Subject: Plug-in relay for our control cabinets

Hello,

We build machine control cabinets and need a small plug-in relay with four changeover contacts. One 24 V DC signal has to switch four separate 230 V AC circuits, each carrying up to 7 A, all four at once. We expect to use 1,000,000 a year, and this is a cheap product: price decides the order.

It must fit the standard 14-blade sockets we already have. They have four columns 4.4 mm apart. From front to back come the normally closed row, the normally open row 4.1 mm behind it, the commons 6.3 mm further back, and the coil pair another 6.35 mm back, in the outer columns only. The sockets take blades 0.5 mm thick, up to 2.6 mm wide and 6.4 mm long. Above the socket there is room for 35 mm front to back, 24 mm across and 42 mm of height, whatever position anything on the relay is in.

The coil may stay on for weeks in 40 °C air. It must pull in when warm with the supply down to 20 V, and take no more than 1.2 W at 24 V. Transistor outputs drive it and must not see a switch-off spike. Our sockets always have the same polarity. Fuses upstream clear short circuits.

Our electricians want to see from the front whether the relay has switched over and, separately, whether control voltage is present. They must be able to switch it by finger without power, with less than 10 N, and to leave it switched. Leaving it switched must be impossible until somebody has deliberately enabled it.

The poles and the coil need basic insulation from each other. Fingers and ordinary dust must stay out, and all mouldings must be rated V-0. A relay is replaced by pulling on its body, with up to 60 N, and must not come apart.

Regards,
Purchasing, control cabinets

## Design

## What one weak signal has to move

The coil circuit may take 1.2 W, or 50 mA at 24 V. With that it must shift four contacts together, close each with about 0.1 N, and hold a gap when open. I allow 0.4 mm of gap, 0.25 mm of spring preload on the normally closed (NC) side and 0.3 mm of overtravel on the normally open (NO) side. That is 0.95 mm of travel at the contacts.

The other load cases are 7 A in all four poles, a finger on the hand control, and a 60 N pull on the body.

## One magnet lying above the blades

| Question | Chosen | Alternative | Why it loses |
|---|---|---|---|
| Drive | One magnet for all poles | One magnet per pole | Each coil gets under 4.4 mm of width and 0.3 W, and four indicators are needed |
| Coil | Lying, armature hanging at the front | Upright, armature on top | The armature moves up and down but the contact rows need fore-and-aft motion, so a linking piece is added |
| Moving contacts | Leaves hanging from the armature, with flexible leads | Springs fixed to the common blades | The NO blade stands in the same column, 6.3 mm ahead, so each spring must loop over it |
| Hand control | Push through a spring | Rigid stem | The armature stops after 0.32 mm at the button, too little to press and latch |
| Position sign | Rocking flag | Mark on the armature carrier | 5 mm above the pivot it moves only 0.24 mm |

The armature rocks on the yoke's front edge without a pin. The contacts hang 20.1 mm below that edge, so 0.95 mm of travel is 2.7°.

## Balancing spring, leaves and pull

Each leaf is beryllium copper, 2.5 × 0.2 mm, free for 11.4 mm. Its rate is 3 × 128,000 × 0.00167 / 11.4³ = 0.43 N/mm. That gives 0.11 N on the NC contact and 0.13 N on the NO contact.

The return spring pulls with 4 N, 2.2 mm above the pivot. Shared by four contacts, 4 × 2.2 / (4 × 20.1) = 0.11 N, so the NC contacts themselves are the return stop.

The coil has 5,550 turns of 0.075 mm wire between 6.3 and 14.2 mm diameter. The mean turn is 32.2 mm, so the resistance is 0.0175 × 179 m / 0.00442 mm² = 708 Ω. It takes 34 mA cold. At 100 °C and 20 V it still has about 120 ampere-turns.

The gap at the pole is 0.54 mm, which gives 0.28 T. On the 7.5 mm pole the pull is 0.28² × 44 mm² / 2µ₀ = 1.4 N, ignoring the iron and the hinge. The return spring needs 4 × 2.2 / 10.3 = 0.85 N there. A pip 0.05 mm high keeps the closed armature off the pole, so that it drops out.

## Getting 7 A to a moving leaf

Current goes through the common blade (2.2 × 0.5 mm), a silicone-covered AWG22 lead, the leaf, the contact pair and the fixed blade. The lead bears 7.3 A when four run together. A thicker one would stiffen the armature.

Moulded ribs stand between the poles. The blade shoulders are only 1 mm apart, so a 0.9 mm rib fills that gap and rises above them.

## Hand control, lock and signs

The button presses a tongue on the carrier, 6.7 mm ahead of the pivot, through a 6.5 N/mm spring. Closing the armature takes (4 × 2.2 + 4 × 0.13 × 20.1) / 6.7 = 2.9 N. The full 1.6 mm stroke takes 6.5 × (1.6 − 0.32) = 8.3 N, plus friction.

Only when pushed more than 1.3 mm can the lever turn 110°, where the spring lifts a tooth into a notch. A tab on the cover bars the lever until it is broken off.

The flag is driven 6.2 mm above its trunnions and shows its tip 22.4 mm above them, a ratio of 3.6. After play the tip moves about 1.3 mm under a 1.2 mm window.

An LED with a 3.3 kΩ resistor lies across the coil and shows voltage. A diode across the coil takes the spike.

## Pieces for a million relays a year

At this volume every piece can have its own tool. Mouldings need draft and cored lumps, and stampings need one thickness.

| Piece | Material | Process |
|---|---|---|
| Base, bobbin, flag | PBT-GF30 V0 | Injection moulded |
| Carrier | PBT-GF30 V0 | Moulded round the four leaves |
| Cover | PC V0 | Injection moulded, polished tool |
| LED holder, top plate, button | PA6 V0 | Injection moulded |
| 14 blades, 2 coil tags | Brass C260, tinned | Stamped |
| 4 leaves | Beryllium copper | Stamped from hardened strip |
| 8 fixed and 4 moving contacts | Silver-nickel | Sintered rivets, set in place |
| Yoke, armature | Steel DC01 | Stamped, annealed, zinc plated |
| Core | Cold-heading steel C10C | Cold headed, annealed, zinc plated |
| Winding | Enamelled copper | Machine wound |
| Return and button springs | Stainless steel 304 | Coiled |

The LED, resistor and diode are bought. The leads are cut from bought wire.

The cover's catches reach in only 0.25 mm, so that they strip off the mould core without slides.

## Order of assembly

1. Rivet the fixed contacts to their blades and press all the blades into the base. Weld the leads to the common blades while these are in the open, then drop in the flag.
2. Fit the tags to the bobbin, wind it and add the holder.
3. Mould the carrier round the leaves, set their contacts and stake it to the armature.
4. Rivet the core through bobbin and yoke, press in the soldered LED circuit and hang the armature on the yoke.
5. Press the yoke into the base, hook on the return spring, weld the leads to the leaves and solder the coil joints.
6. Bend the fixed blades to set gap and overtravel, and the spring's post to set pull-in.
7. Fit top plate, button and its spring to the cover, and snap it on.

## Check against the brief

| Target | Verdict |
|---|---|
| Four changeover poles, 7 A each at 230 V AC | To be tested; the leads bear 7.3 A together |
| Socket pattern | Met: rows 4.1, 6.3 and 6.35 mm apart, columns 4.4 mm; blades 2.2 × 0.5 × 6 mm |
| 35 × 24 × 42 mm | Met: 28.1 × 21 × 37.7 mm with the button's float; about 31.8 mm long as the lever turns |
| At most 1.2 W at 24 V | Met: 24 × (0.034 + 0.007) = 0.98 W |
| Pull-in at 20 V, warm | To be tested; estimate 1.4 N against 0.85 N |
| Always on in 40 °C air | To be tested; about 2.6 W leaves through a small cover and the blades |
| No switch-off spike | Met by the diode, at the given polarity: it limits the spike to about 1 V |
| Hand switching under 10 N | To be tested; 8.3 N at full stroke, and a push far out on the lever adds friction |
| Hold only after enabling | Met: the tab must be broken off first. Locked 1 mm down, the spring still gives 6.5 × (1 − 0.32) = 4.4 N, against 2.9 N to close the armature |
| Switched-over and voltage signs | Voltage: met by the LED. Switched over: to be tested, since a pale flag fills a 1.2 mm window in a white plate |
| Basic insulation | Coil to contacts: to be tested. Between poles: missed, since neighbouring leaves are 1.9 mm apart, with only air between them where the base's ribs end and the carrier's begin, and a 4 kV mains surge could flash over less than 3 mm. Longer ribs can't cure it, as the blades are only 4.4 − 2.2 = 2.2 mm apart at the socket's face; before release the buyer must accept a rating of 2.5 kV between poles, which needs 1.5 mm |
| Fingers and dust | Fingers: met, closed sides and roof. Dust: missed, since a 0.5 mm slot in the button's stem opens above the cover and leads inside to the contacts. Before release the slot must end within the cover's bore; the tooth then gives less as it snaps in, so its bending has to be worked out again and the seal tested. The model still has the slot that opens above the cover |
| Mouldings V-0 | Not shown yet: all eight are in V-0 grades, but the rating depends on thickness. Before release each grade's data must show V-0 at the piece's thinnest wall, such as about 0.5 mm beside the holder's lead ducts and 0.45 mm in the clear cover's rim |
| 60 N pull | To be tested; the catches bear 60 / (2 × 4 × 0.25) = 30 MPa |
| Cheap, 1,000,000 a year | Not costed; pieces, tools and assembly time have to be priced before an offer |

I accept these trade-offs:
- Insulation between coil and contacts is basic, not safe separation. The air path through the iron adds up to about 3.7 mm, against the 5.5 mm that safe separation would need.
- The arc goes out in an open 0.4 mm gap without a chute, so DC ratings are low and the relay does not break fault currents.
- Reversed polarity puts the diode straight across the supply.
- The flag shows the carrier's position, not that of each contact.
- A broken-off tab cannot be put back.
- Gap and pull-in depend on bending pieces to size at assembly.

design.py (build123d, millimetres) builds the pieces and their assembly, and ends with product, the parts list, where each made piece names the folder of its shop programs. Its other words: bodies: what moves as one, the first standing still; joins: how the copies of a body hold; joints: a tree, each at 0 in the pose drawn; after: joints that move first; holds_by: the pair that keeps a setting, or hand, or load; flexible: thin and springy; stops: copies that meet at the end of a range; followers: pushed along until they touch; springs: their two ends; order: each copy with the way it comes from, and how far; show: about six seconds of the product at work; stands: false if it is held, hung or bolted down; mounted: what a wall, door or bench holds; set: formed after fitting; flexes: a piece that bends as the hinge; pushed: stays until it is moved on; in_place: wound, tied or threaded where it sits; limbs: a latch, tab or flap that bends as part of its piece; yearly: how many are made in a year; spec: the ratings, loads, sizes and flows of such a product; turn: leaves its place by turning; tools: tool points with their payload; harnesses: wires and cables with their ends, holds and runs, cut to length. Part 1 of 2:

FILE: design.py
"""Plug-in relay: four changeover poles, 24 V DC coil, lockable test button, flag and LED.

The blades point down, the yoke is at the rear (-x) and the contacts are at the front (+x).
"""
from math import radians, sin, tan

from build123d import *


DRAFT = 0.5
PRESS = 0.08  # interference of blades, tags and yoke legs in their plastic seats
BITE = 0.1  # their barbs stand this much prouder on each edge
PLAY, FINE_PLAY = 0.1, 0.06
SIDES = (-1, 1)

# Socket face, to the standard "relay 14 blade"
PITCH = 4.4
COLUMNS = [(i - 1.5) * PITCH for i in range(4)]
OUTER_Y = COLUMNS[-1]
COIL_X = -7
COMMON_X = COIL_X + 6.35
NO_X = COMMON_X + 6.3
NC_X = NO_X + 4.1
BLADE_W, BLADE_T, SEAT_Z = 2.2, 0.5, 6
EYE_D, EYE_Z = 1, 1.4
SHANK_W, BITE_Z = 2.6, 9
SHOULDER_W, SHOULDER_Z = 3.4, 12
FIXED_HEAD, COMMON_HEAD, COIL_HEAD = (3.1, 15.6), (2.7, 14), (2.7, 13.1)  # width, top

# Base
BASE_L, BASE_W, BASE_R, BASE_Z, FLOOR_Z = 26, 19, 0.4, 6.9, 10.9
RIB_T, RIB_X, RIB_Z, BARRIER_Z = 0.9, (COMMON_X - 1.2, NC_X + 1.85), 14.6, 17.7
FRONT_WALL_W = 10.6
CORING_DEPTH, CORING_W, CORING_LAND = 2.4, 3.2, 1.3
FOOT = (1.8, 3)

# Magnet
AXIS_Z = 23.7
YOKE_X, YOKE_T, YOKE_W, YOKE_R = -12.2, 1.5, 15.8, 0.8
YOKE_FACE = YOKE_X + YOKE_T
PIVOT_X, PIVOT_Z = 4.7, 34  # the yoke's upper front edge
WAIST_W, WAIST_X, HORN_W, HORN_X = 12, (-7, 2.2), 15.2, 6.2
LEG_W, LEG_Z, ARCH_W, ARCH_Z = 2, 7.8, 3.2, 14.8
LEG_Y = (YOKE_W - LEG_W) / 2
POST_W, POST_NECK, POST_Z = 1.9, 1.2, 37.4
ARMATURE_POST_W = 1.6  # the spring's eye drops over it
POST_LEAN = 8  # so that the spring's hook clears the cover's wall
TAIL_D, CORE_D, POLE_D, POLE_T = 3.2, 4.5, 7.5, 0.8
RIVET_D, RIVET_T, DIMPLE_D = 4, 0.4, 1.4
ARMATURE_T, ARMATURE_W, ARMATURE_Z, STEP_Z = 1.2, 15, (19.7, 34.4), 24.2
SWING = 2.7  # at the contacts: 0.25 of NC preload, the gap of 0.4, and 0.3 of NO overtravel
PIP_D, RESIDUAL = 1.6, 0.05  # a coined pip keeps the armature off the pole face, so that it drops out
SPRING_D, SPRING_WIRE, SPRING_Z = 2.9, 0.4, 36.2

# Coil
HOLDER_T, HOLDER_W, HOLDER_Z = 0.7, 17.6, (13.3, 32.4)
FLANGE_T, FLANGE_W, FLANGE_Z, PAD_T = 0.8, 16.8, 32, 0.3
BOBBIN_X = (YOKE_FACE + HOLDER_T, PIVOT_X - RESIDUAL - POLE_T)
WINDING_X = (BOBBIN_X[0] + FLANGE_T, BOBBIN_X[1] - FLANGE_T - PAD_T)
WINDING_D, COIL_VOLTS = 14.2, 24
BARREL_D = 6.3
TAG_W, TAG_T, TAG_R, TAG_Z = 0.9, 0.4, 0.5, (12.2, 14.3)
TAG_X, TAG_BAR_T = (BOBBIN_X[0] + 0.4, COIL_X - BLADE_T / 2 - PLAY), 1.5  # short of the yoke, and a solder gap from its blade
APRON_R, APRON_ANGLE = WINDING_D / 2 + 0.15, 22  # the holder's floor between winding and common blades

# Contacts
CONTACT_D, CONTACT_H, CONTACT_Z = 2.2, 0.75, 13.9
CLINCH_D, CLINCH_H = 1.9, 0.3
STUD_D = 1.4
LEAF_W, LEAF_T, LEAF_Z = 2.5, 0.2, 12.1
LEAF_X = NC_X - BLADE_T / 2 - 2 * CONTACT_H - LEAF_T  # rear face; leaves 0.4 open at the NO contact
LEAF_PRELOAD = 0.25  # each leaf is bent this much further toward its NC contact than it sits
LUG_Z, LUG_L, LUG_W, LUG_R, LUG_ANGLE = 35.6, 1.8, 1.9, 0.8, 20
LUG_EYE = 0.9  # the lead's strands go through it
STRANDS_L, STRANDS_PROUD = 3, 0.5  # a lead's end for welding, and how far its tip stands past the eye

# Carrier
CARRIER_W, FIN_T, FIN_Z, DRIVE_Z = 17.2, 0.8, 18.6, 22.4
FIN_X = LEAF_X - FIN_T
BLOCK_X, BLOCK_Z = 10.2, (25.3, 30.6)
HOOD_X, HOOD_Y, HOOD_Z = 4.6, 6.3, 35.5
STAKE_D, STAKE_HEAD, STAKE_Y, STAKE_Z = 1.5, (2.2, 0.5), 4.4, 28.4
LIP_X, FENCE_Z, CARRIER_RIB_X = 5.4, 38.6, 9.2  # lips and fence keep the leaves 2.7 from the iron; the ribs give 4 of creepage

# Flag
FLAG_X, FLAG_T, FLAG_W, FLAG_Z = 11.1, 0.9, 17.7, (10.4, 39.4)  # FLAG_X is its rear face
FLAG_LEG, FORK_T, FORK_X, FORK_Z = 3.2, 0.85, 5.2, (20, 24)
FLAG_PAD = ((3.5, 8), (21.2, 22.6))  # y, z
FLAG_FOOT, FLAG_TIP_X = 2.4, (10.75, 12.2)
TRUNNION_D, TRUNNION_Z, FLAG_SWING = 1, 17, 5  # the tip goes 3.6 times as far as the forks: 1.35 after all play
FLAG_LEG_Y = (FLAG_W - FLAG_LEG) / 2

# Cover and top plate
SKIRT_L, SKIRT_W, SKIRT_Z = 28, 21, 11.7
COVER_L, COVER_W, ROOF_Z, CORNER_R = 26.9, 19.9, 40.7, 1.2  # at the roof
WALL = 1  # the thinnest that polycarbonate fills
CHANNEL_X, CHANNEL_W, CHANNEL_Z = -14.1, 5.8, 27
RIM, PLATE_T = 0.45, 0.8
CATCH, CATCH_L = 0.25, 4  # inside the mouth, hooked under the base; as shallow as strips off the core
PEG_D, PEG_RIB_L, PEG_X, PEG_Y, BOSS_D, BOSS_Z = 1.2, 2, -1.5, 7.8, 3.2, 38.3
LAMP, LENS, LENS_Z, LENS_DISH = (-9.2, 5), 3.2, 42.3, 0.2
WINDOW, WINDOW_L, WINDOW_W, WINDOW_BEVEL = (9.9, 5.4), 3.1, 5, 50

# Test button
BUTTON, BUTTON_Z, LEVER_Z, HEAD_Z = (11.4, -2.4), 43.4, 42.9, 41.4  # its axis; the tops of hub and lever, and their underside
HUB_D, LEVER_L, LEVER_W = 3.2, 6.2, 2.4
GUARD_T, TAB_T = WALL, 1.05
TAB_X, TAB_Y = (COVER_L / 2 - TAB_T, COVER_L / 2), (-8.75, -7.15)  # bars the lever until it is broken off
LEVER_X = TAB_X[0] - PLAY - LEVER_W / 2 - BUTTON[0]
STEM_D, SLEEVE_D, SLEEVE_W, SLEEVE_Z = 2, 2.15, 4.4, 35.3
STEM_Z, STEM_EYE_W, STEM_EYE_Z = 30.4, 0.5, (30.9, 41)
JOURNAL_D, JOURNAL_Z, JOURNAL_TAPER = 2.6, 38.6, 0.6  # the stem's thick upper part bears a push on the lever
TOOTH, TOOTH_W, NOTCH, LOCK = 0.65, 0.9, 0.3, 110
PUSH, LOCKED = 1.6, 1  # the whole stroke, and what the notch holds of it
FLOAT = 0.25  # the button stands on its spring and can rise this much, so that it takes no force off the NC contacts
BAY_Z, TOOTH_Z = HEAD_Z - PUSH, SLEEVE_Z + NOTCH + LOCKED
COUNTERBORE_D, COUNTERBORE_Z = JOURNAL_D + SLEEVE_D - STEM_D, JOURNAL_Z - JOURNAL_TAPER - PUSH - PLAY
# The button presses the carrier's tongue through a spring: 3 N close the armature, and locked it gives 4.5 N
TONGUE_X, TONGUE_W, TONGUE_Z = 12.35, 2.6, 26.3
BUFFER_D, BUFFER_WIRE = 2, 0.35
PIN_Z = TONGUE_Z + PUSH - (BUTTON[0] - PIVOT_X) * sin(radians(SWING))  # the pin in that spring meets the tongue at full stroke

# Across the coil: resistor and LED in series, and a freewheel diode. The first coil blade is plus
LEAD_D, LED_D, LED_PITCH, LED_Z = 0.45, 1.8, 2.54, 38.1
CATHODE_X, ANODE_X, RISER_Y, DUCT_Z = -5.3, -4, 8.15, 20  # the LED's leads, and the lower end of their ducts in the holder
DIODE_Z, RESISTOR_Z, SPLICE_Z = 12.2, 14.3, (17.5, 19.5)  # the two bodies, and where their leads lap the LED's
CROSSING_X, SPLICE_Y = COIL_X + (BLADE_T + LEAD_D) / 2, RISER_Y - LEAD_D


def mirrored(half):
    """The corners (u, v, radius) of a symmetric outline, from its right half."""
    return half + [(-u, v, r) for u, v, r in reversed(half)]


def profile(corners):
    """A face from corners (u, v, radius)."""
    with BuildSketch() as sketch:
        Polygon(*[corner[:2] for corner in corners], align=None)
        for u, v, radius in corners:
            if radius:
                fillet(sketch.vertices().sort_by_distance((u, v, 0))[0], radius)
    return sketch.sketch


def patch(u, v, radius=0):
    """A rectangle between two limits each way."""
    (u0, u1), (v0, v1) = sorted(u), sorted(v)
    return profile([(u0, v0, radius), (u1, v0, radius), (u1, v1, radius), (u0, v1, radius)])


def span(width, middle=0):
    return middle - width / 2, middle + width / 2


def extrude_drafted(builder, amount, angle=DRAFT, mode=Mode.ADD):
    """Extrudes the builder's last sketch with draft: it narrows away from its plane."""
    plane = builder.pending_face_planes[0]
    prisms = extrude(amount=amount, mode=Mode.PRIVATE).solids()
    angle = angle if amount > 0 else -angle
    add([prism.draft(prism.faces().filter_by(plane, reverse=True), plane, angle) for prism in prisms], mode=mode)


def formed_lead(*points):
    """A component's wire, bent through the points."""
    with BuildPart() as lead:
        with BuildLine() as path:
            FilletPolyline(*points, radius=0.3)
        with BuildSketch(Plane(points[0], z_dir=Vector(points[1]) - Vector(points[0]))):
            Circle(LEAD_D / 2)
        sweep(path=path.wire())
    return lead.part


def barb(edge, tip, side=1):
    """Corners of a barb on a stamped edge: a ramp up to the tip, then the step that holds."""
    return [(edge, tip - 0.6, 0), (edge + side * BITE, tip, 0), (edge, tip, 0)]


def blade_outline(head):
    width, top = head
    return mirrored([(BLADE_W / 2 - 0.4, 0, 0), (BLADE_W / 2, 0.4, 0), (BLADE_W / 2, BASE_Z, 0),
                     (SHANK_W / 2, BASE_Z + 0.6, 0), *barb(SHANK_W / 2, BITE_Z), *barb(SHANK_W / 2, BITE_Z + 1),
                     (SHANK_W / 2, FLOOR_Z, 0), (SHOULDER_W / 2, FLOOR_Z, 0.1),
                     (SHOULDER_W / 2, SHOULDER_Z, 0.25), (width / 2, SHOULDER_Z + 0.3, 0.25), (width / 2, top, 0.4)])


def spring_post(shift, width=POST_W):
    """Right half of a post with a neck for the spring's hook; heights are z + shift."""
    neck = SPRING_Z + shift
    return [(width / 2, neck - 0.6, 0), (POST_NECK / 2, neck - 0.2, 0), (POST_NECK / 2, neck + 0.2, 0),
            (width / 2, neck + 0.5, 0), (width / 2, POST_Z + shift, 0.6)]


# Outlines of the stamped pieces
POST_SLOT = POST_W / 2 + YOKE_T
BEND_X, BEND_Z = YOKE_FACE + YOKE_R, PIVOT_Z - YOKE_T - YOKE_R
SLOT_X, SLOT_Z, RELIEF_R = -4.7, BEND_Z - YOKE_T / 2, 0.7
POST_PLACE, POST_ROOT = Location((BEND_X, 0, BEND_Z), (0, POST_LEAN, 0)), BEND_Z + 0.2
YOKE_BACK = [(LEG_Y - LEG_W / 2 - ARCH_W, FLOOR_Z + 0.4, 0.8), (LEG_Y - LEG_W / 2 - ARCH_W, ARCH_Z, 1.5),
             (LEG_Y - LEG_W / 2, ARCH_Z, 1.5), *reversed(barb(LEG_Y - LEG_W / 2, BITE_Z, -1)),
             (LEG_Y - LEG_W / 2, LEG_Z, 0.5), (YOKE_W / 2, LEG_Z, 0.5), *barb(YOKE_W / 2, BITE_Z)]  # y, z
YOKE_TOP = [(YOKE_W / 2, WAIST_X[0], 0.8), (WAIST_W / 2, WAIST_X[0], 0.8), (WAIST_W / 2, WAIST_X[1], 0.7),
            (HORN_W / 2, WAIST_X[1], 0.7), (HORN_W / 2, HORN_X, 0.4), (WAIST_W / 2, HORN_X, 0.4),
            (WAIST_W / 2, PIVOT_X, 0)]  # y, x
NECK_Y, NOTCH_Z = WAIST_W / 2 - PLAY, PIVOT_Z - YOKE_T - 3 * PLAY
ARMATURE_EDGE = [(NECK_Y, ARMATURE_Z[0], 1.5), (NECK_Y, STEP_Z, 0.6), (ARMATURE_W / 2, STEP_Z, 0.6), (ARMATURE_W / 2, NOTCH_Z, 0.4),
                 (NECK_Y, NOTCH_Z, 0), (NECK_Y, ARMATURE_Z[1], 0.6), (ARMATURE_POST_W / 2, ARMATURE_Z[1], 0.6),
                 *spring_post(0, ARMATURE_POST_W)]
ARMATURE_OUTLINE = mirrored([(y, z - PIVOT_Z, radius) for y, z, radius in ARMATURE_EDGE])
ARMATURE_HOLES = [(side * STAKE_Y, STAKE_Z - PIVOT_Z) for side in SIDES]
ARMATURE_PLACE = Location((PIVOT_X, 0, PIVOT_Z), (0, -SWING, 0))
# The waist keys the leaf into the carrier
LEAF_EDGE = [(LEAF_W / 2, LEAF_Z, 0.3), (LEAF_W / 2, STAKE_Z - 1, 0), (LEAF_W / 2 - 0.2, STAKE_Z, 0.3),
             (LEAF_W / 2, STAKE_Z + 1, 0), (LEAF_W / 2, LUG_Z - 1.6, 0), (LUG_W / 2, LUG_Z - 0.6, 0)]
TAG_BARB = barb(TAG_W / 2, 0.7)
BLADE_PLACES = [(x, y) for x in (NC_X, NO_X, COMMON_X) for y in COLUMNS] + [(COIL_X, side * OUTER_Y) for side in SIDES]


def make_base():
    with BuildPart() as base:
        with BuildSketch(Plane.XY.offset(BASE_Z)):
            RectangleRounded(BASE_L, BASE_W, BASE_R)
        extrude_drafted(base, FLOOR_Z - BASE_Z)
        with BuildSketch(Plane.XY.offset(BASE_Z)):  # feet
            with GridLocations(BASE_L - FOOT[0] - 2 * PLAY, 2 * LEG_Y, 2, 2):
                Rectangle(*FOOT)
        extrude_drafted(base, SEAT_Z - BASE_Z, 20)
        with BuildSketch(Plane.XY.offset(BASE_Z)):  # lands take up the cover's play, so that its catches engage fully
            Rectangle(CATCH_L, BASE_W + PLAY + PRESS / 2)
        extrude_drafted(base, FLOOR_Z - BASE_Z, 3 * DRAFT)
        for x, top in ((RIB_X[0], WINDING_X[1]), RIB_Z), ((BOBBIN_X[1] + 0.3, RIB_X[1] + RIB_T / 2), BARRIER_Z):
            with BuildSketch(Plane.XY.offset(FLOOR_Z)):  # ribs between the poles
                with GridLocations(0, PITCH, 1, 3):
                    add(patch(x, span(RIB_T)))
            extrude_drafted(base, top - FLOOR_Z)
            chamfer(base.edges().filter_by(Axis.Y).group_by(Axis.Z)[-1].group_by(Axis.X)[0], 0.6)
        with BuildSketch(Plane.XY.offset(FLOOR_Z)):  # wall across their front ends
            add(patch((RIB_X[1], RIB_X[1] + RIB_T), span(FRONT_WALL_W)))
        extrude_drafted(base, BARRIER_Z - FLOOR_Z)
        with BuildSketch(Plane.XY.offset(BASE_Z)):  # creepage ribs on the underside
            with GridLocations(0, PITCH, 1, 3):
                add(patch(RIB_X, span(RIB_T)))
        extrude_drafted(base, SEAT_Z + 0.3 - BASE_Z)
        with BuildSketch(Plane.XY.offset(BASE_Z)):  # coring between the rows
            for rear, front in (COIL_X, COMMON_X), (COMMON_X, NO_X), (NO_X, NC_X):
                with GridLocations(0, PITCH, 1, 4):
                    add(patch((rear + CORING_LAND, front - CORING_LAND), span(CORING_W), BASE_R))
            add(patch((YOKE_FACE - 0.5, COIL_X), span(PITCH + CORING_W), BASE_R))
            with GridLocations(0, 2 * OUTER_Y, 1, 2):
                add(patch((YOKE_FACE + 1, COIL_X - CORING_LAND), span(CORING_W), BASE_R))
        extrude_drafted(base, CORING_DEPTH, 2 * DRAFT, mode=Mode.SUBTRACT)
        with BuildSketch(Plane.XY.offset(FLOOR_Z)):  # blade slots
            with Locations(BLADE_PLACES):
                Rectangle(BLADE_T, SHANK_W - PRESS)
        extrude(amount=BASE_Z - FLOOR_Z, mode=Mode.SUBTRACT)
        with BuildSketch(Plane.XY.offset(FLOOR_Z)):  # seats of the yoke's legs
            with GridLocations(0, 2 * LEG_Y, 1, 2):
                add(patch((YOKE_X, YOKE_FACE), span(LEG_W - PRESS)))
        extrude(amount=LEG_Z - FLOOR_Z, mode=Mode.SUBTRACT)
        with BuildSketch(Plane.XY.offset(FLOOR_Z)):  # their mouths, open to the rear
            with GridLocations(0, 2 * LEG_Y, 1, 2):
                add(patch((-BASE_L / 2, YOKE_FACE), span(LEG_W + 0.8)))
        extrude(amount=-1, mode=Mode.SUBTRACT)
        with BuildSketch(*[Plane.XZ.offset(side * PITCH) for side in SIDES]):  # the flag's bearings
            with Locations((FLAG_X, BARRIER_Z)):
                SlotCenterToCenter(2 * (BARRIER_Z - TRUNNION_Z), TRUNNION_D + FINE_PLAY, rotation=90)
        extrude(amount=RIB_T, both=True, mode=Mode.SUBTRACT)
        with BuildSketch(Plane.XY.offset(FLOOR_Z)):  # pockets for its feet limit its swing
            kick = (TRUNNION_Z - FLAG_Z[0]) * sin(radians(FLAG_SWING))
            with GridLocations(0, 2 * FLAG_LEG_Y, 1, 2):
                add(patch((FLAG_X - 1.5 * PLAY, FLAG_X + FLAG_T + kick), span(FLAG_FOOT + 2 * PLAY)))
        extrude(amount=FLAG_Z[0] - 2 * PLAY - FLOOR_Z, mode=Mode.SUBTRACT)
    return base.part


def make_blade(head, contact=False):
    with BuildPart() as blade:
        with BuildSketch(Plane.YZ):
            add(profile(blade_outline(head)))
            with Locations((0, EYE_Z)):
                Circle(EYE_D / 2, mode=Mode.SUBTRACT)
            if contact:
                with Locations((0, CONTACT_Z)):
                    Circle(STUD_D / 2, mode=Mode.SUBTRACT)
        extrude(amount=BLADE_T / 2, both=True)
    return blade.part


def make_fixed_blade():
    return make_blade(FIXED_HEAD, contact=True)


def make_common_blade():
    return make_blade(COMMON_HEAD)


def make_coil_blade():
    return make_blade(COIL_HEAD)


def turned(corners):
    """A round piece about z, from the corners (r, z, radius) of its half section."""
    with BuildPart() as piece:
        with BuildSketch(Plane.XZ):
            add(profile(corners))
        revolve(axis=Axis.Z)
    return piece.part


CONTACT_HEAD = [(STUD_D / 2, 0, 0), (CONTACT_D / 2, 0, 0), (CONTACT_D / 2, CONTACT_H, 0.4), (0, CONTACT_H, 0)]


def make_fixed_contact():
    end = -BLADE_T - CLINCH_H
    return turned([(0, end, 0), (CLINCH_D / 2, end, 0.2), (CLINCH_D / 2, -BLADE_T, 0), (STUD_D / 2, -BLADE_T, 0), *CONTACT_HEAD])


def make_moving_contact():
    return turned([(r, -LEAF_T - z, radius) for r, z, radius in reversed(CONTACT_HEAD)] + CONTACT_HEAD)


CORE_L = PIVOT_X - RESIDUAL - YOKE_FACE
CORE_BODY = [(TAIL_D / 2, 0, 0), (CORE_D / 2, 0, 0), (CORE_D / 2, CORE_L - POLE_T, 0.2),
             (POLE_D / 2, CORE_L - POLE_T, 0.2), (POLE_D / 2, CORE_L, 0.2), (0, CORE_L, 0)]


def make_core():
    end = -YOKE_T - RIVET_T
    return turned([(0, end + 0.15, 0), (DIMPLE_D / 2, end, 0), (RIVET_D / 2, end, 0.25), (RIVET_D / 2, -YOKE_T, 0),
                   (TAIL_D / 2, -YOKE_T, 0), *CORE_BODY])


def make_yoke():
    bend = Axis((BEND_X, 0, BEND_Z), (0, 1, 0))
    with BuildPart() as yoke:
        with BuildSketch(Plane.YZ.offset(YOKE_X)):
            add(profile(mirrored([*YOKE_BACK, (YOKE_W / 2, BEND_Z, 0)])))
            with Locations((0, AXIS_Z)):
                Circle(TAIL_D / 2, mode=Mode.SUBTRACT)
        extrude(amount=YOKE_T)
        revolve(yoke.faces().sort_by(Axis.Z)[-1], bend, 90)
        with BuildSketch(Plane.XY.offset(PIVOT_Z)):
            add(profile(mirrored([(YOKE_W / 2, BEND_X, 0), *YOKE_TOP])), rotation=-90)
        extrude(amount=-YOKE_T)
        with BuildSketch(Plane.XY.offset(BEND_Z)):  # the window that the spring's post is cut from
            add(patch((YOKE_X - 1, SLOT_X), span(2 * POST_SLOT), YOKE_R))
        extrude(amount=PIVOT_Z - BEND_Z, mode=Mode.SUBTRACT)
        with BuildSketch(Plane.YZ.offset(YOKE_X)):  # bend reliefs
            for side in SIDES:
                add(patch((side * POST_W / 2, side * POST_SLOT), (SLOT_Z, PIVOT_Z), RELIEF_R))
        extrude(amount=YOKE_T, mode=Mode.SUBTRACT)
        revolve(yoke.faces().sort_by_distance((YOKE_X + YOKE_T / 2, 0, BEND_Z))[0], bend, POST_LEAN)
        with BuildSketch(Plane(POST_PLACE * Plane.YZ.location).offset(-YOKE_R)):
            add(profile(mirrored([(POST_W / 2, 0, 0), *spring_post(-POST_ROOT)])))
        extrude(amount=-YOKE_T)
    return yoke.part


def make_armature():
    with BuildPart() as armature:
        with BuildSketch(Plane.YZ):
            add(profile(ARMATURE_OUTLINE))
            with Locations(ARMATURE_HOLES):
                Circle((STAKE_D + PLAY) / 2, mode=Mode.SUBTRACT)
        extrude(amount=ARMATURE_T)
        for x, mode in (0, Mode.ADD), (ARMATURE_T, Mode.SUBTRACT):
            with BuildSketch(Plane.YZ.offset(x)):
                with Locations((0, AXIS_Z - PIVOT_Z)):
                    Circle(PIP_D / 2)
            extrude(amount=-RESIDUAL, mode=mode)
    return armature.part


HOOK_R = (SPRING_D - SPRING_WIRE) / 2
SPRING_X = (YOKE_X + YOKE_T / 2 + (SPRING_Z - BEND_Z) * tan(radians(POST_LEAN)) - HOOK_R,
            PIVOT_X + ARMATURE_T / 2 - (SPRING_Z - PIVOT_Z) * tan(radians(SWING)) + HOOK_R - PLAY)


def tube(outer, inner, length):
    with BuildPart() as piece:
        with BuildSketch():
            Circle(outer / 2)
            Circle(inner / 2, mode=Mode.SUBTRACT)
        extrude(amount=length)
    return piece.part


def make_spring():
    return tube(SPRING_D, SPRING_D - 2 * SPRING_WIRE, SPRING_X[1] - SPRING_X[0])


def apron(grow):
    """Section of the holder's floor, which curves round the underside of the winding."""
    with BuildSketch() as section:
        with Locations((0, AXIS_Z)):
            Circle(APRON_R + HOLDER_T + PLAY + grow)
            Circle(APRON_R - grow, mode=Mode.SUBTRACT)
        foot = AXIS_Z * tan(radians(APRON_ANGLE)) + 3 * grow
        Polygon((0, AXIS_Z), (-foot, 0), (foot, 0), align=None, mode=Mode.INTERSECT)
    return section.sketch


def make_bobbin():
    rear, front = BOBBIN_X
    half = FLANGE_W / 2
    rear_flange = patch(span(WINDING_D + 2 * PLAY), (HOLDER_Z[0] - 0.2, HOLDER_Z[1] - HOLDER_T - PLAY), 0.6)
    tag_bar = patch(span(YOKE_W - 0.2), (HOLDER_Z[0] - 0.2, TAG_Z[1] + 0.8), 0.6)
    front_flange = profile(mirrored([(half - 2.2, FLOOR_Z, 0.5), (half, FLOOR_Z + 2.2, 0.5), (half, FLANGE_Z, 5)]))
    pad = patch(span(FLANGE_W - 1.6), span(FLANGE_W - 1.6, AXIS_Z), 4.2)
    with BuildPart() as bobbin:
        for outline, x, thick in ((rear_flange, rear, FLANGE_T), (tag_bar, rear, TAG_BAR_T),
                                  (front_flange, front, -FLANGE_T), (pad, front, -FLANGE_T - PAD_T)):
            with BuildPart():  # each flange thins toward its sides
                with BuildSketch(Plane.YZ.offset(x)):
                    add(outline)
                extrude(amount=thick)
                edge = x + thick - half * tan(radians(DRAFT)) * thick / abs(thick)
                with BuildSketch():
                    Polygon((x, -half), (edge, -half), (x + thick, 0), (edge, half), (x, half), align=None)
                extrude(amount=FLANGE_Z, dir=(0, 0, 1), mode=Mode.INTERSECT)
        with Locations(Location(((rear + front) / 2, 0, AXIS_Z), (0, 90, 0))):
            Cylinder(BARREL_D / 2, front - rear)
        for reach in span(front - rear):  # the bore opens toward both ends
            with BuildSketch(Plane(((rear + front) / 2, 0, AXIS_Z), z_dir=(1, 0, 0))):
                Circle((CORE_D + PLAY) / 2)
            extrude_drafted(bobbin, reach, -DRAFT, mode=Mode.SUBTRACT)
        with BuildSketch(Plane.YZ.offset(rear)):  # slots for the tags and for the holder's floor
            with GridLocations(2 * OUTER_Y, 0, 2, 1):
                add(patch(span(TAG_W - PRESS), (TAG_Z[1] - TAG_T, TAG_Z[1])))
            add(apron(PLAY))
        extrude(amount=TAG_BAR_T, mode=Mode.SUBTRACT)
    return bobbin.part


def make_winding():
    return tube(WINDING_D, BARREL_D, WINDING_X[1] - WINDING_X[0])


def make_tag():
    rear, front = TAG_X
    low, top = TAG_Z
    with BuildPart() as tag:
        with BuildSketch(Plane.XZ):
            add(profile([(rear, top - TAG_T, 0), (front - TAG_T, top - TAG_T, TAG_R), (front - TAG_T, low, 0),
                         (front, low, 0), (front, top, TAG_R + TAG_T), (rear, top, 0)]))
        extrude(amount=TAG_W / 2, both=True)
        with BuildSketch(Plane((rear, 0, top))):
            add(profile(mirrored(TAG_BARB)), rotation=-90)
        extrude(amount=-TAG_T)
    return tag.part


def make_holder():
    low, top = HOLDER_Z
    inside, front = YOKE_W + PLAY, WAIST_X[0]
    with BuildPart() as holder:
        with BuildSketch(Plane.YZ.offset(YOKE_FACE)):  # back plate
            add(patch(span(inside + 0.2), HOLDER_Z))
            with Locations((0, AXIS_Z)):
                Circle((CORE_D + PLAY) / 2, mode=Mode.SUBTRACT)
        extrude(amount=HOLDER_T)
        chamfer(holder.edges().filter_by(Axis.Y).group_by(Axis.Z)[-1].sort_by(Axis.X)[0], 0.5)
        with BuildSketch(Plane.YZ.offset(BOBBIN_X[0])) as wings:
            for side in SIDES:
                add(patch((side * inside / 2, side * HOLDER_W / 2), HOLDER_Z))
        extrude_drafted(holder, front - BOBBIN_X[0])
        extrude(wings.sketch, amount=YOKE_X + 0.2 - BOBBIN_X[0])
        with BuildSketch(Plane.XZ):
            Polygon((BOBBIN_X[0], low), (front, low), (front, low + 5), align=None)
        extrude(amount=HOLDER_W, both=True, mode=Mode.SUBTRACT)
        with BuildSketch(Plane.YZ.offset(BOBBIN_X[0])):  # roof, and a thick far wing between winding and LED leads
            add(patch(span(inside + 0.2), (top - HOLDER_T, top)))
            add(patch((WINDING_D / 2 + 2 * PLAY, HOLDER_W / 2), (DUCT_Z, top)))
        extrude_drafted(holder, ANODE_X + 0.8 - BOBBIN_X[0])
        with BuildSketch(Plane.XY.offset(top)):  # only the far corner runs on; it grips the leads
            add(patch((front, 0), (-HOLDER_W, WAIST_W / 2)))
            with Locations((CATHODE_X, RISER_Y), (ANODE_X, RISER_Y)):
                Circle((LEAD_D - PRESS) / 2)
                Rectangle(0.6 * LEAD_D, 2, align=(Align.CENTER, Align.MIN))
        extrude(amount=-HOLDER_T, mode=Mode.SUBTRACT)
        with BuildSketch(Plane.XY.offset(DUCT_Z)):  # their ducts
            for x in CATHODE_X, ANODE_X:
                add(patch(span(LEAD_D + 2 * PLAY, x), (RISER_Y - LEAD_D / 2, HOLDER_W)))
        extrude(amount=top - HOLDER_T - DUCT_Z, mode=Mode.SUBTRACT)
        with BuildSketch(Plane.YZ.offset(BOBBIN_X[0])):  # floor
            add(apron(0))
        extrude_drafted(holder, WINDING_X[1] - 2 * PLAY - BOBBIN_X[0])
    return holder.part


LUG_FACE = Plane(Location((LEAF_T + LUG_R, 0, LUG_Z), (0, LUG_ANGLE, 0)) * Pos(-LEAF_T - LUG_R, 0, LUG_L / 2) * Plane.YZ.location)


def make_leaf():
    with BuildPart() as leaf:
        with BuildSketch(Plane.YZ):
            add(profile(mirrored([*LEAF_EDGE, (LUG_W / 2, LUG_Z, 0)])))
            with Locations((0, CONTACT_Z)):
                Circle(STUD_D / 2, mode=Mode.SUBTRACT)
        extrude(amount=LEAF_T)
        revolve(leaf.faces().sort_by(Axis.Z)[-1], Axis((LEAF_T + LUG_R, 0, LUG_Z), (0, 1, 0)), LUG_ANGLE)
        extrude(leaf.faces().sort_by(Axis.Z)[-1], amount=LUG_L)  # lug for the lead
        with BuildSketch(LUG_FACE):
            Circle(LUG_EYE / 2)
        extrude(amount=LEAF_T, mode=Mode.SUBTRACT)
    return leaf.part


def make_carrier(staked=True):
    low, top = BLOCK_Z
    seat = Plane(ARMATURE_PLACE * Plane.YZ.location)
    head_d, head_t = STAKE_HEAD
    with BuildPart() as carrier:
        with BuildSketch(Plane.YZ.offset(FIN_X)):  # pads that lie on the armature
            with GridLocations(2 * STAKE_Y, 0, 2, 1):
                add(patch(span(head_d), BLOCK_Z, 0.5))
        extrude(amount=PIVOT_X - FIN_X)
        split(bisect_by=seat.offset(ARMATURE_T))
        with BuildSketch(Plane.YZ.offset(FIN_X)):  # wall between iron and leaves; its shoulders drive the flag
            neck = FLAG_W / 2 - FORK_T - 0.2
            add(profile(mirrored([(neck, FIN_Z, 0), (neck, DRIVE_Z, 0), (CARRIER_W / 2, DRIVE_Z, 0), (CARRIER_W / 2, HOOD_Z, 0)])))
        extrude(amount=FIN_T)
        with BuildSketch(Plane.YZ.offset(FIN_X)):  # its lips reach under and over the armature
            for z in FIN_Z, HOOD_Z - FIN_T:
                add(patch(span(2 * HOOD_Y), (z, z + FIN_T)))
        extrude(amount=LIP_X - FIN_X)
        half = SPRING_D / 2 + 1.5 * PLAY  # fence round the spring's hook; the inner leads pass its bevels
        for y, x, bevel, mode in (half + FIN_T, LEAF_X, 1.1, Mode.ADD), (half, FIN_X, 0.6, Mode.SUBTRACT):
            with BuildSketch(Plane.XY.offset(FENCE_Z)):
                add(profile(mirrored([(y, LIP_X, 0), (y, x - bevel, 0), (y - bevel, x, 0)])), rotation=-90)
            extrude(amount=HOOD_Z - FIN_T - FENCE_Z, mode=mode)
        with BuildSketch(Plane.YZ.offset(LEAF_X)):  # block round the leaves
            add(patch(span(CARRIER_W), BLOCK_Z))
        extrude(amount=BLOCK_X - LEAF_X)
        with BuildSketch(Plane.YZ.offset(BLOCK_X)):  # relief for the flag's arm
            add(patch((WINDOW[1] - WINDOW_W / 2 - 0.4, CARRIER_W), BLOCK_Z))
        extrude(amount=-0.5, mode=Mode.SUBTRACT)
        with BuildSketch(Plane.YZ.offset(FIN_X)):  # creepage ribs between the leaves
            with GridLocations(PITCH, 0, 3, 1):
                add(patch(span(RIB_T), (FIN_Z, HOOD_Z)))
        extrude(amount=CARRIER_RIB_X - FIN_X)
        # Hoods hang the armature on the yoke's horns; they bear only on the line that it rocks about
        with BuildSketch(*[Plane.XZ.offset(side * (CARRIER_W / 2 + HOOD_Y) / 2) for side in SIDES]):
            Polygon((HOOD_X, PIVOT_Z), (PIVOT_X, PIVOT_Z), (FIN_X, PIVOT_Z + 1.5 * PLAY), (FIN_X, HOOD_Z), (HOOD_X, HOOD_Z), align=None)
        extrude(amount=(CARRIER_W / 2 - HOOD_Y) / 2, both=True)
        with BuildSketch(*[Plane.XZ.offset(side * (CARRIER_W - FIN_T) / 2) for side in SIDES]):  # their cheeks
            Polygon((HOOD_X, top + 0.4), (FIN_X, top - 2), (FIN_X, HOOD_Z), (HOOD_X, HOOD_Z), align=None)
        extrude(amount=FIN_T / 2, both=True)
        with BuildSketch(Plane.YZ.offset(BLOCK_X)):  # tongue under the test button
            add(patch(span(TONGUE_W, BUTTON[1]), (low, TONGUE_Z)))
        extrude(amount=TONGUE_X - BLOCK_X)
        rear = PIVOT_X + (PIVOT_Z - STAKE_Z) * tan(radians(SWING))
        with BuildSketch(Plane.YZ.offset(FIN_X)):  # studs through the armature
            with Locations([(side * STAKE_Y, STAKE_Z) for side in SIDES]):
                Circle(STAKE_D / 2)
        extrude(amount=rear - FIN_X - head_t * (0.5 if staked else (head_d / STAKE_D) ** 2))
        if staked:
            with BuildSketch(seat):
                with Locations(ARMATURE_HOLES):
                    Circle(head_d / 2)
            extrude(amount=-head_t)
        leaf = make_leaf()
        with Locations([(LEAF_X, y) for y in COLUMNS]):
            add(leaf, mode=Mode.SUBTRACT)
    return carrier.part


def make_flag():
    foot, top = FLAG_Z
    rear = Plane.YZ.offset(FLAG_X)
    arm, gate = span(WINDOW_W, WINDOW[1]), FLAG_W / 2 - FLAG_LEG
    with BuildPart() as flag:
        with BuildSketch(rear):  # portal over the contacts, and the arm up to the window
            add(patch(span(FLAG_W), (FLOOR_Z + 0.2, FORK_Z[1])))
            add(profile(mirrored([(gate, foot, 0), (gate, FORK_Z[0] - 2, 0), (gate - 2, FORK_Z[0], 0)])), mode=Mode.SUBTRACT)
            add(patch(arm, (FORK_Z[1], top)))
            with GridLocations(2 * FLAG_LEG_Y, 0, 2, 1):
                add(patch(span(FLAG_FOOT), (foot, SHOULDER_Z)))
        extrude(amount=FLAG_T)
        with BuildSketch(rear):  # two pads on its front
            for side in SIDES:
                add(patch([side * y for y in FLAG_PAD[0]], FLAG_PAD[1], 0.5))
        extrude(amount=FLAG_T + 0.3)
        with Locations([(FLAG_X, side * (gate + PITCH) / 2, TRUNNION_Z) for side in SIDES]):  # trunnions
            Cylinder(TRUNNION_D / 2, gate - PITCH + 2 * RIB_T, rotation=(90, 0, 0))
        with BuildSketch(Plane.XY.offset(top)):  # the tip that shows in the window
            add(patch(FLAG_TIP_X, arm))
        extrude(amount=-FLAG_T)
        with BuildSketch(rear):  # forks
            with GridLocations(FLAG_W - FORK_T, 0, 2, 1):
                add(patch(span(FORK_T), FORK_Z))
        extrude_drafted(flag, FORK_X - FLAG_X)
        fillet(flag.edges().filter_by(Axis.Y).group_by(Axis.X)[0], 0.5)
        with BuildSketch(Plane.XZ):  # keyholes for the carrier's shoulders: a short close neck under a flared mouth
            neck = (FIN_T + PLAY) / 2
            with Locations((FIN_X + FIN_T / 2, DRIVE_Z + 0.2)):
                Circle(0.7)
                add(profile(mirrored([(neck, 0, 0), (neck, 0.65, 0), (neck + 0.55, 1.45, 0)])))
        extrude(amount=FLAG_W, both=True, mode=Mode.SUBTRACT)
    return flag.part


def button_bay(grow):
    """Plan of the corner of the roof that the button lies in."""
    radius = HUB_D / 2 + 0.15 + grow
    rear, far = BUTTON[0] - radius, BUTTON[1] + radius
    return profile([(rear, -SKIRT_W, 0), (SKIRT_L, -SKIRT_W, 0), (SKIRT_L, far, 0), (rear, far, radius)])


def make_cover():
    roof, ceiling, seat = Plane.XY.offset(ROOF_Z), Plane.XY.offset(ROOF_Z - WALL), Plane.XY.offset(SEAT_Z)
    with BuildPart() as cover:
        with BuildSketch(roof):
            RectangleRounded(COVER_L, COVER_W, CORNER_R)
        extrude_drafted(cover, SKIRT_Z - ROOF_Z, -DRAFT)
        with BuildSketch(seat):
            RectangleRounded(SKIRT_L, SKIRT_W, CORNER_R)
        extrude_drafted(cover, SKIRT_Z - SEAT_Z)
        with BuildSketch(seat):  # channel that passes the core's rivet
            add(patch((CHANNEL_X, YOKE_X), span(CHANNEL_W)))
        extrude_drafted(cover, CHANNEL_Z - SEAT_Z)
        with BuildSketch(ceiling):  # the rear is narrower and guides the holder
            RectangleRounded(COVER_L - 2 * WALL, COVER_W - 2 * WALL - 0.2, 0.25)
        extrude_drafted(cover, SEAT_Z + WALL - ROOF_Z, -DRAFT, mode=Mode.SUBTRACT)
        with BuildSketch(ceiling):
            add(patch((WINDING_X[0], COVER_L / 2 - WALL), span(COVER_W - 2 * WALL), 0.2))
        extrude_drafted(cover, SEAT_Z + WALL - ROOF_Z, -DRAFT, mode=Mode.SUBTRACT)
        with BuildSketch(seat):
            RectangleRounded(BASE_L + PLAY, BASE_W + PLAY, BASE_R)
        extrude_drafted(cover, FLOOR_Z - SEAT_Z, mode=Mode.SUBTRACT)
        with BuildSketch(seat):
            add(patch((CHANNEL_X + WALL, 0), span(RIVET_D + 0.6)))
        extrude_drafted(cover, CHANNEL_Z - WALL - SEAT_Z, mode=Mode.SUBTRACT)
        with BuildSketch(Plane.YZ):  # catches
            mouth, sill = (BASE_W + PLAY) / 2, BASE_Z - PLAY
            Polygon((mouth, SEAT_Z), (mouth, sill), (mouth - CATCH, sill), (mouth - CATCH, sill - 0.2), align=None)
            mirror(about=Plane.YZ)
        extrude(amount=CATCH_L / 2, both=True)
        with BuildSketch(roof):  # rim round the top plate
            RectangleRounded(COVER_L, COVER_W, CORNER_R)
            offset(amount=-RIM, mode=Mode.SUBTRACT)
            add(button_bay(0), mode=Mode.SUBTRACT)
        extrude(amount=PLATE_T)
        with BuildSketch(ceiling):  # the bay's floor is sunk for the button's stroke
            add(button_bay(GUARD_T))
            Rectangle(COVER_L - WALL, COVER_W - WALL, mode=Mode.INTERSECT)
        extrude(amount=BAY_Z - ROOF_Z)
        with BuildSketch(roof):
            add(button_bay(0))
            Rectangle(2 * SKIRT_L, COVER_W - 2 * RIM, mode=Mode.INTERSECT)
        extrude(amount=BAY_Z - ROOF_Z, mode=Mode.SUBTRACT)
        with BuildSketch(Plane.XY.offset(BAY_Z)):  # break-off tab
            add(patch(TAB_X, TAB_Y))
        extrude_drafted(cover, LEVER_Z - BAY_Z)
        with BuildSketch(roof):  # guard wall
            add(button_bay(GUARD_T))
            add(button_bay(0), mode=Mode.SUBTRACT)
            RectangleRounded(COVER_L, COVER_W, CORNER_R, mode=Mode.INTERSECT)
        extrude(amount=BUTTON_Z - ROOF_Z)
        fillet(cover.edges().filter_by(Axis.X).group_by(Axis.Z)[-1].sort_by(Axis.X)[0], 0.7)
        with BuildSketch(roof):  # lens over the LED
            with Locations(LAMP):
                RectangleRounded(LENS, LENS, 0.3)
        extrude(amount=LENS_Z - ROOF_Z)
        with BuildSketch(Plane((*LAMP, LENS_Z))):
            Rectangle(LENS - 2 * RIM, LENS - 2 * RIM)
        extrude(amount=-LENS_DISH, mode=Mode.SUBTRACT)
        with BuildSketch(ceiling):  # pocket that takes the LED's dome
            with Locations(LAMP):
                Circle(LED_D / 2 + 0.15)
        extrude(amount=LENS_Z - LENS_DISH - ROOF_Z, mode=Mode.SUBTRACT)
        with BuildSketch(ceiling):  # bosses for the top plate's pegs
            with Locations([(PEG_X, side * PEG_Y) for side in SIDES]):
                Circle(BOSS_D / 2)
        extrude(amount=BOSS_Z + WALL - ROOF_Z)
        with Locations([(PEG_X, side * PEG_Y, ROOF_Z) for side in SIDES]):
            Hole(PEG_D / 2, ROOF_Z - BOSS_Z)
        with BuildSketch(Plane.XY.offset(BAY_Z - WALL)):  # the button's sleeve
            add(patch((BUTTON[0] - 1.9, COVER_L / 2 - 0.3), span(SLEEVE_W, BUTTON[1]), 0.6))
        extrude_drafted(cover, SLEEVE_Z + WALL - BAY_Z)
        with Locations((*BUTTON, BAY_Z)):
            Hole(SLEEVE_D / 2, BAY_Z - SLEEVE_Z)
        with BuildSketch(Plane((*BUTTON, BAY_Z))):  # counterbore for the journal; the tooth snaps in through it
            Circle(COUNTERBORE_D / 2)
        extrude(amount=COUNTERBORE_Z - BAY_Z, mode=Mode.SUBTRACT)
        # For the tooth: a straight keyway, and a square notch to lock in
        tip = STEM_D / 2 + TOOTH
        for reach, top, turn in (SLEEVE_W, TOOTH_Z + FLOAT, 0), (tip + 1.5 * PLAY, SLEEVE_Z + NOTCH, LOCK):
            with BuildSketch(Plane((*BUTTON, SLEEVE_Z))):
                add(patch((-reach, 0), span(TOOTH_W + PLAY)), rotation=turn)
            extrude(amount=top - SLEEVE_Z, mode=Mode.SUBTRACT)
    return cover.part


def make_top_plate():
    with BuildPart() as plate:
        with BuildSketch():
            RectangleRounded(COVER_L - 2 * RIM - 3 * PLAY, COVER_W - 2 * RIM - 3 * PLAY, CORNER_R - RIM)
            add(button_bay(GUARD_T + 1.5 * PLAY), mode=Mode.SUBTRACT)
            with Locations(LAMP):
                RectangleRounded(LENS + 3 * PLAY, LENS + 3 * PLAY, 0.3, mode=Mode.SUBTRACT)
        extrude(amount=PLATE_T)
        with BuildSketch(Plane((*WINDOW, PLATE_T))):  # bevelled window over the flag
            Rectangle(WINDOW_L, WINDOW_W)
        extrude_drafted(plate, -PLATE_T, WINDOW_BEVEL, mode=Mode.SUBTRACT)
        pegs = [(PEG_X, side * PEG_Y) for side in SIDES]
        with BuildSketch():  # pegs, pressed into the cover from outside
            with Locations(pegs):
                Circle((PEG_D - PLAY) / 2)
        extrude(amount=BOSS_Z - ROOF_Z)
        chamfer(plate.edges().group_by(Axis.Z)[0], 0.2)
        with BuildSketch():  # only their four crush ribs are tight, so that the clear bosses don't crack
            with Locations(pegs):
                RegularPolygon((PEG_D + PRESS) / 2, 4, rotation=45)
        extrude(amount=-PEG_RIB_L)
    return plate.part


def make_button():
    top, pin_d = Plane.XY.offset(BUTTON_Z), BUFFER_D - 2 * BUFFER_WIRE + PRESS / 2
    with BuildPart() as button:
        with BuildSketch(top):  # hub
            Circle(HUB_D / 2)
        extrude(amount=HEAD_Z - BUTTON_Z)
        with BuildSketch(Plane.XY.offset(LEVER_Z)):  # lever
            add(patch(span(LEVER_W, LEVER_X), (-LEVER_L, 0), 0.6))
        extrude(amount=HEAD_Z - LEVER_Z)
        with BuildSketch(top):
            Circle(STEM_D / 2)
        extrude(amount=STEM_Z - BUTTON_Z)
        with BuildSketch(top):
            Circle(JOURNAL_D / 2)
        extrude(amount=JOURNAL_Z - BUTTON_Z)
        with Locations((0, 0, JOURNAL_Z - JOURNAL_TAPER / 2)):
            Cone(STEM_D / 2, JOURNAL_D / 2, JOURNAL_TAPER)
        with Locations((0, 0, (STEM_Z + PIN_Z) / 2)):  # the spring's end coil grips the root of this pin
            Cone(pin_d / 2 - 0.2, pin_d / 2, STEM_Z - PIN_Z)
        with BuildSketch(top):  # screwdriver cross
            Rectangle(2.2, 0.7)
            Rectangle(0.7, 2.2)
        with BuildSketch(Plane.XY.offset(LEVER_Z)):  # finger recess
            add(patch(span(LEVER_W / 2, LEVER_X), (0.6 - LEVER_L, -HUB_D / 2 - 0.5), 0.2))
        extrude(amount=-0.5, mode=Mode.SUBTRACT)
        with BuildSketch(Plane.XZ):  # tooth: keeps the button in and, in the sleeve's notch, keeps it down
            root, tip = 0.3 - STEM_D / 2, -STEM_D / 2 - TOOTH
            Polygon((root, TOOTH_Z - 2.4), (tip, TOOTH_Z - 0.5), (tip, TOOTH_Z), (root, TOOTH_Z), align=None)
        extrude(amount=TOOTH_W / 2, both=True)
        with BuildSketch(Plane.XZ):  # the eye lets the tooth give on its way in
            with Locations((0, sum(STEM_EYE_Z) / 2)):
                SlotOverall(STEM_EYE_Z[1] - STEM_EYE_Z[0], STEM_EYE_W, rotation=90)
        extrude(amount=STEM_D, both=True, mode=Mode.SUBTRACT)
    return button.part


def make_button_spring():
    return tube(BUFFER_D, BUFFER_D - 2 * BUFFER_WIRE, STEM_Z - TONGUE_Z)


def make_led():
    x, y = LAMP
    level = LED_Z - 1.5  # the leads are bent clear of the body and of the yoke
    with BuildPart() as led:
        with BuildSketch(Plane((x, y, LED_Z))):
            Rectangle(2.4, 3.3)
        extrude(amount=1.3)
        with BuildSketch(Plane((x, y, LED_Z))):
            Circle(LED_D / 2)
        extrude(amount=2.7)
        fillet(led.edges().sort_by(Axis.Z)[-1], 0.8)
        for pin, riser in (y + LED_PITCH / 2, CATHODE_X), (y - LED_PITCH / 2, ANODE_X):
            add(formed_lead((x, pin, LED_Z + 0.5), (x, pin, level), (riser - 1.5, pin, level),
                            (riser, RISER_Y, level), (riser, RISER_Y, SPLICE_Z[0])))
    return led.part


def make_resistor():
    x, lap = CROSSING_X, DIODE_Z + LEAD_D
    with BuildPart() as resistor:
        with Locations((x, 0, RESISTOR_Z)):
            Cylinder(0.85, 3.3, rotation=(90, 0, 0))
        fillet(resistor.edges().filter_by(GeomType.CIRCLE), 0.4)
        add(formed_lead((x, -SPLICE_Y, lap), (x, -PITCH, lap), (x, -3, RESISTOR_Z), (x, 3, RESISTOR_Z),
                        (ANODE_X, SPLICE_Y, SPLICE_Z[0] - 0.5), (ANODE_X, SPLICE_Y, SPLICE_Z[1])))
    return resistor.part


def make_diode():
    x = CROSSING_X
    with BuildPart() as diode:
        with Locations((x, 0, DIODE_Z)):
            Cylinder(0.9, 3.8, rotation=(90, 0, 0))
        fillet(diode.edges().filter_by(GeomType.CIRCLE), 0.3)
        add(formed_lead((x, -SPLICE_Y, DIODE_Z), (x, SPLICE_Y, DIODE_Z), (CATHODE_X, SPLICE_Y, TAG_Z[1]), (CATHODE_X, SPLICE_Y, SPLICE_Z[1])))
    return diode.part

if __name__ == "__main__":
    FORWARD, REARWARD = (0, 90, 0), (0, -90, 0)
    fixed_blade, common_blade, coil_blade = make_fixed_blade(), make_common_blade(), make_coil_blade()
    fixed_contact, moving_contact, leaf, tag = make_fixed_contact(), make_moving_contact(), make_leaf(), make_tag()
    assembly = Compound(children=[
        Location() * make_base(),  # Base-1
        *[Location((x, y, 0)) * fixed_blade for x in (NC_X, NO_X) for y in COLUMNS],  # Fixed blade
        *[Location((COMMON_X, y, 0)) * common_blade for y in COLUMNS],  # Common blade
        *[Location((COIL_X, side * OUTER_Y, 0)) * coil_blade for side in SIDES],  # Coil blade
        *[Location((NC_X - BLADE_T / 2, y, CONTACT_Z), REARWARD) * fixed_contact for y in COLUMNS],  # Fixed contact
        *[Location((NO_X + BLADE_T / 2, y, CONTACT_Z), FORWARD) * fixed_contact for y in COLUMNS],  # Fixed contact
        Location() * make_yoke(),  # Yoke-1
        Location((YOKE_FACE, 0, AXIS_Z), FORWARD) * make_core(),  # Core-1
        Location() * make_bobbin(),  # Bobbin-1
        Location((WINDING_X[0], 0, AXIS_Z), FORWARD) * make_winding(),  # Winding-1
        *[Location((0, side * OUTER_Y, 0)) * tag for side in SIDES],  # Coil tag
        Location() * make_holder(),  # Holder-1
        ARMATURE_PLACE * make_armature(),  # Armature-1
        Location((SPRING_X[0], 0, SPRING_Z), (0, 90, 90)) * make_spring(),  # Return spring-1
        Location() * make_carrier(),  # Carrier-1
        *[Location((LEAF_X, y, 0)) * leaf for y in COLUMNS],  # Leaf
        *[Location((LEAF_X + LEAF_T, y, CONTACT_Z), FORWARD) * moving_contact for y in COLUMNS],  # Moving contact
        Location() * make_flag(),  # Flag-1
        Location() * make_led(),  # LED-1
        Location() * make_resistor(),  # Resistor-1
        Location() * make_diode(),  # Diode-1
        Location() * make_cover(),  # Cover-1
        Location((0, 0, ROOF_Z)) * make_top_plate(),  # Top plate-1
        Location((*BUTTON, 0)) * make_button(),  # Test button-1
        Location((*BUTTON, TONGUE_Z)) * make_button_spring(),  # Button spring-1
    ])


def copies(name, count):
    return [f"{name}-{n + 1}" for n in range(count)]


POLES, POLE_AMPS, TAB_FOLD = range(1, 5), 7, 180
UP, DOWN, FRONT, REAR = [0, 0, 1], [0, 0, -1], [1, 0, 0], [-1, 0, 0]
PALE, BLUE = "#d6d3cc plastic", "#0aa2d4 plastic"


def welded_end(copy, tip, out):
    """A lead's end whose bare strands stop at tip."""
    return {"on": copy, "by": "weld", "at": list(Vector(tip) + STRANDS_L * out.normalized()), "out": list(out)}


def pole_lead(n):
    """From a leaf's lug back over the yoke, and down beside the coil to the common blade."""
    y = COLUMNS[n - 1]
    side, outer = y / abs(y), abs(y) > PITCH
    way = ([(1.5, 7.6, 36.1), (-0.4, 7.9, 33.5), (0, 8, 29), (1, 8, 22)] if outer else
           [(0, 5.8, 36.3), (-2, 7.7, 32.5), (-1.7, 8.1, 24), (-0.8, 5.9, 18)])
    from_lug = Vector(-1, 0.15 * side, -0.08) if outer else Vector(-1, 0.7 * side, 0.15)
    from_blade = Vector(0.1, 0.1 * side, 1) if outer else Vector(0, 0.55 * side, 1)
    past_eye = LUG_FACE.origin + (LEAF_X, y, 0) - STRANDS_PROUD * from_lug.normalized()
    on_blade = (COMMON_X + BLADE_T / 2, y - side * (0.3 if outer else 1.2), FLOOR_Z + 2 * PLAY)
    # The strands are welded to the blade while the base is bare, and last of all through the lug's eye
    # In silicone this gauge bears 9.1 A, and 7.3 A among four; a thicker lead would stiffen the armature
    return {"name": f"Pole {n}", "after": f"Common blade-{n}",
            "ends": {"leaf": welded_end(f"Leaf-{n}", past_eye, from_lug) | {"after": "Return spring-1"},
                     "blade": welded_end(f"Common blade-{n}", on_blade, from_blade)},
            "runs": [["leaf", 25 if outer else 30.5, *[[u, side * v, w] for u, v, w in way], "blade"]],
            "wires": [[f"COM{n}", "leaf.1", "blade.1", "AWG22 silicone grey", POLE_AMPS]]}


def coil_lead(n):
    side, x = SIDES[n - 1], WINDING_X[0] + 1
    return {"name": f"Coil end {n}", "after": "Winding-1",
            "ends": {"coil": {"on": "Winding-1", "by": "lead", "at": [x, side * 0.3 * WINDING_D, AXIS_Z - 0.4 * WINDING_D], "out": [0, side * 0.6, -0.8]},
                     "tag": {"on": f"Coil tag-{n}", "by": "weld", "at": [x, side * OUTER_Y, TAG_Z[1]], "out": [0, -side * 0.4, 0.9]}},
            "runs": [["coil", 3.6, "tag"]],
            "wires": [[f"A{n}", "coil.1", "tag.1", "AWG40 enamel brown", 0.034]]}


product = {
    "name": "Plug-in relay, 4 changeover poles, 24 V DC",
    "yearly": 1000000,
    "pieces": {
        "Base": {"folder": "base", "material": "PBT-GF30 V0", "finish": PALE},
        "Fixed blade": {"folder": "fixed_blade", "material": "brass C260", "finish": "tin"},
        "Common blade": {"folder": "common_blade", "material": "brass C260", "finish": "tin"},
        "Coil blade": {"folder": "coil_blade", "material": "brass C260", "finish": "tin"},
        "Fixed contact": {"folder": "fixed_contact", "material": "silver contact AgNi", "finish": "silver", "set": True},
        "Moving contact": {"folder": "moving_contact", "material": "silver contact AgNi", "finish": "silver", "set": True},
        "Yoke": {"folder": "yoke", "material": "steel DC01", "finish": "zinc steel"},
        "Core": {"folder": "core", "material": "cold-heading steel C10C", "finish": "zinc steel", "set": True},
        "Bobbin": {"folder": "bobbin", "material": "PBT-GF30 V0", "finish": PALE},
        "Winding": {"folder": "winding", "material": "copper winding", "finish": "copper"},
        "Coil tag": {"folder": "coil_tag", "material": "brass C260", "finish": "tin"},
        "Holder": {"folder": "holder", "material": "PA6 V0", "finish": BLUE},
        "Armature": {"folder": "armature", "material": "steel DC01", "finish": "yellow zinc"},
        "Return spring": {"folder": "return_spring", "material": "stainless steel 304", "finish": "stainless steel"},
        "Carrier": {"folder": "carrier", "material": "PBT-GF30 V0", "finish": PALE, "set": True},
        "Leaf": {"folder": "leaf", "material": "beryllium copper", "finish": "copper", "flexible": True},
        "Flag": {"folder": "flag", "material": "PBT-GF30 V0", "finish": PALE},
        "Cover": {"folder": "cover", "material": "PC V0", "finish": "clear"},
        "Top plate": {"folder": "top_plate", "material": "PA6 V0", "finish": "white plastic"},
        "Test button": {"folder": "test_button", "material": "PA6 V0", "finish": BLUE},
        "Button spring": {"folder": "button_spring", "material": "stainless steel 304", "finish": "stainless steel"},
        "LED": {"bought": "green LED 1.8 mm, 2 V 7 mA, leads 29 mm", "finish": "#a9c9ad plastic", "grams": 0.15},
        "Resistor": {"bought": "resistor 0204, 3.3 kohm 0.4 W", "finish": "#c9b48a plastic", "grams": 0.1},
        "Diode": {"bought": "diode 1N4148, DO-35", "finish": "#b5502a plastic", "grams": 0.1},
    },
    "bodies": {"frame": ["Base-1"],
               "armature": ["Armature-1", "Carrier-1", *copies("Leaf", 4)],
               **{f"contact {n}": [f"Moving contact-{n}"] for n in POLES},
               "flag": ["Flag-1"],
               "button": ["Test button-1"]},
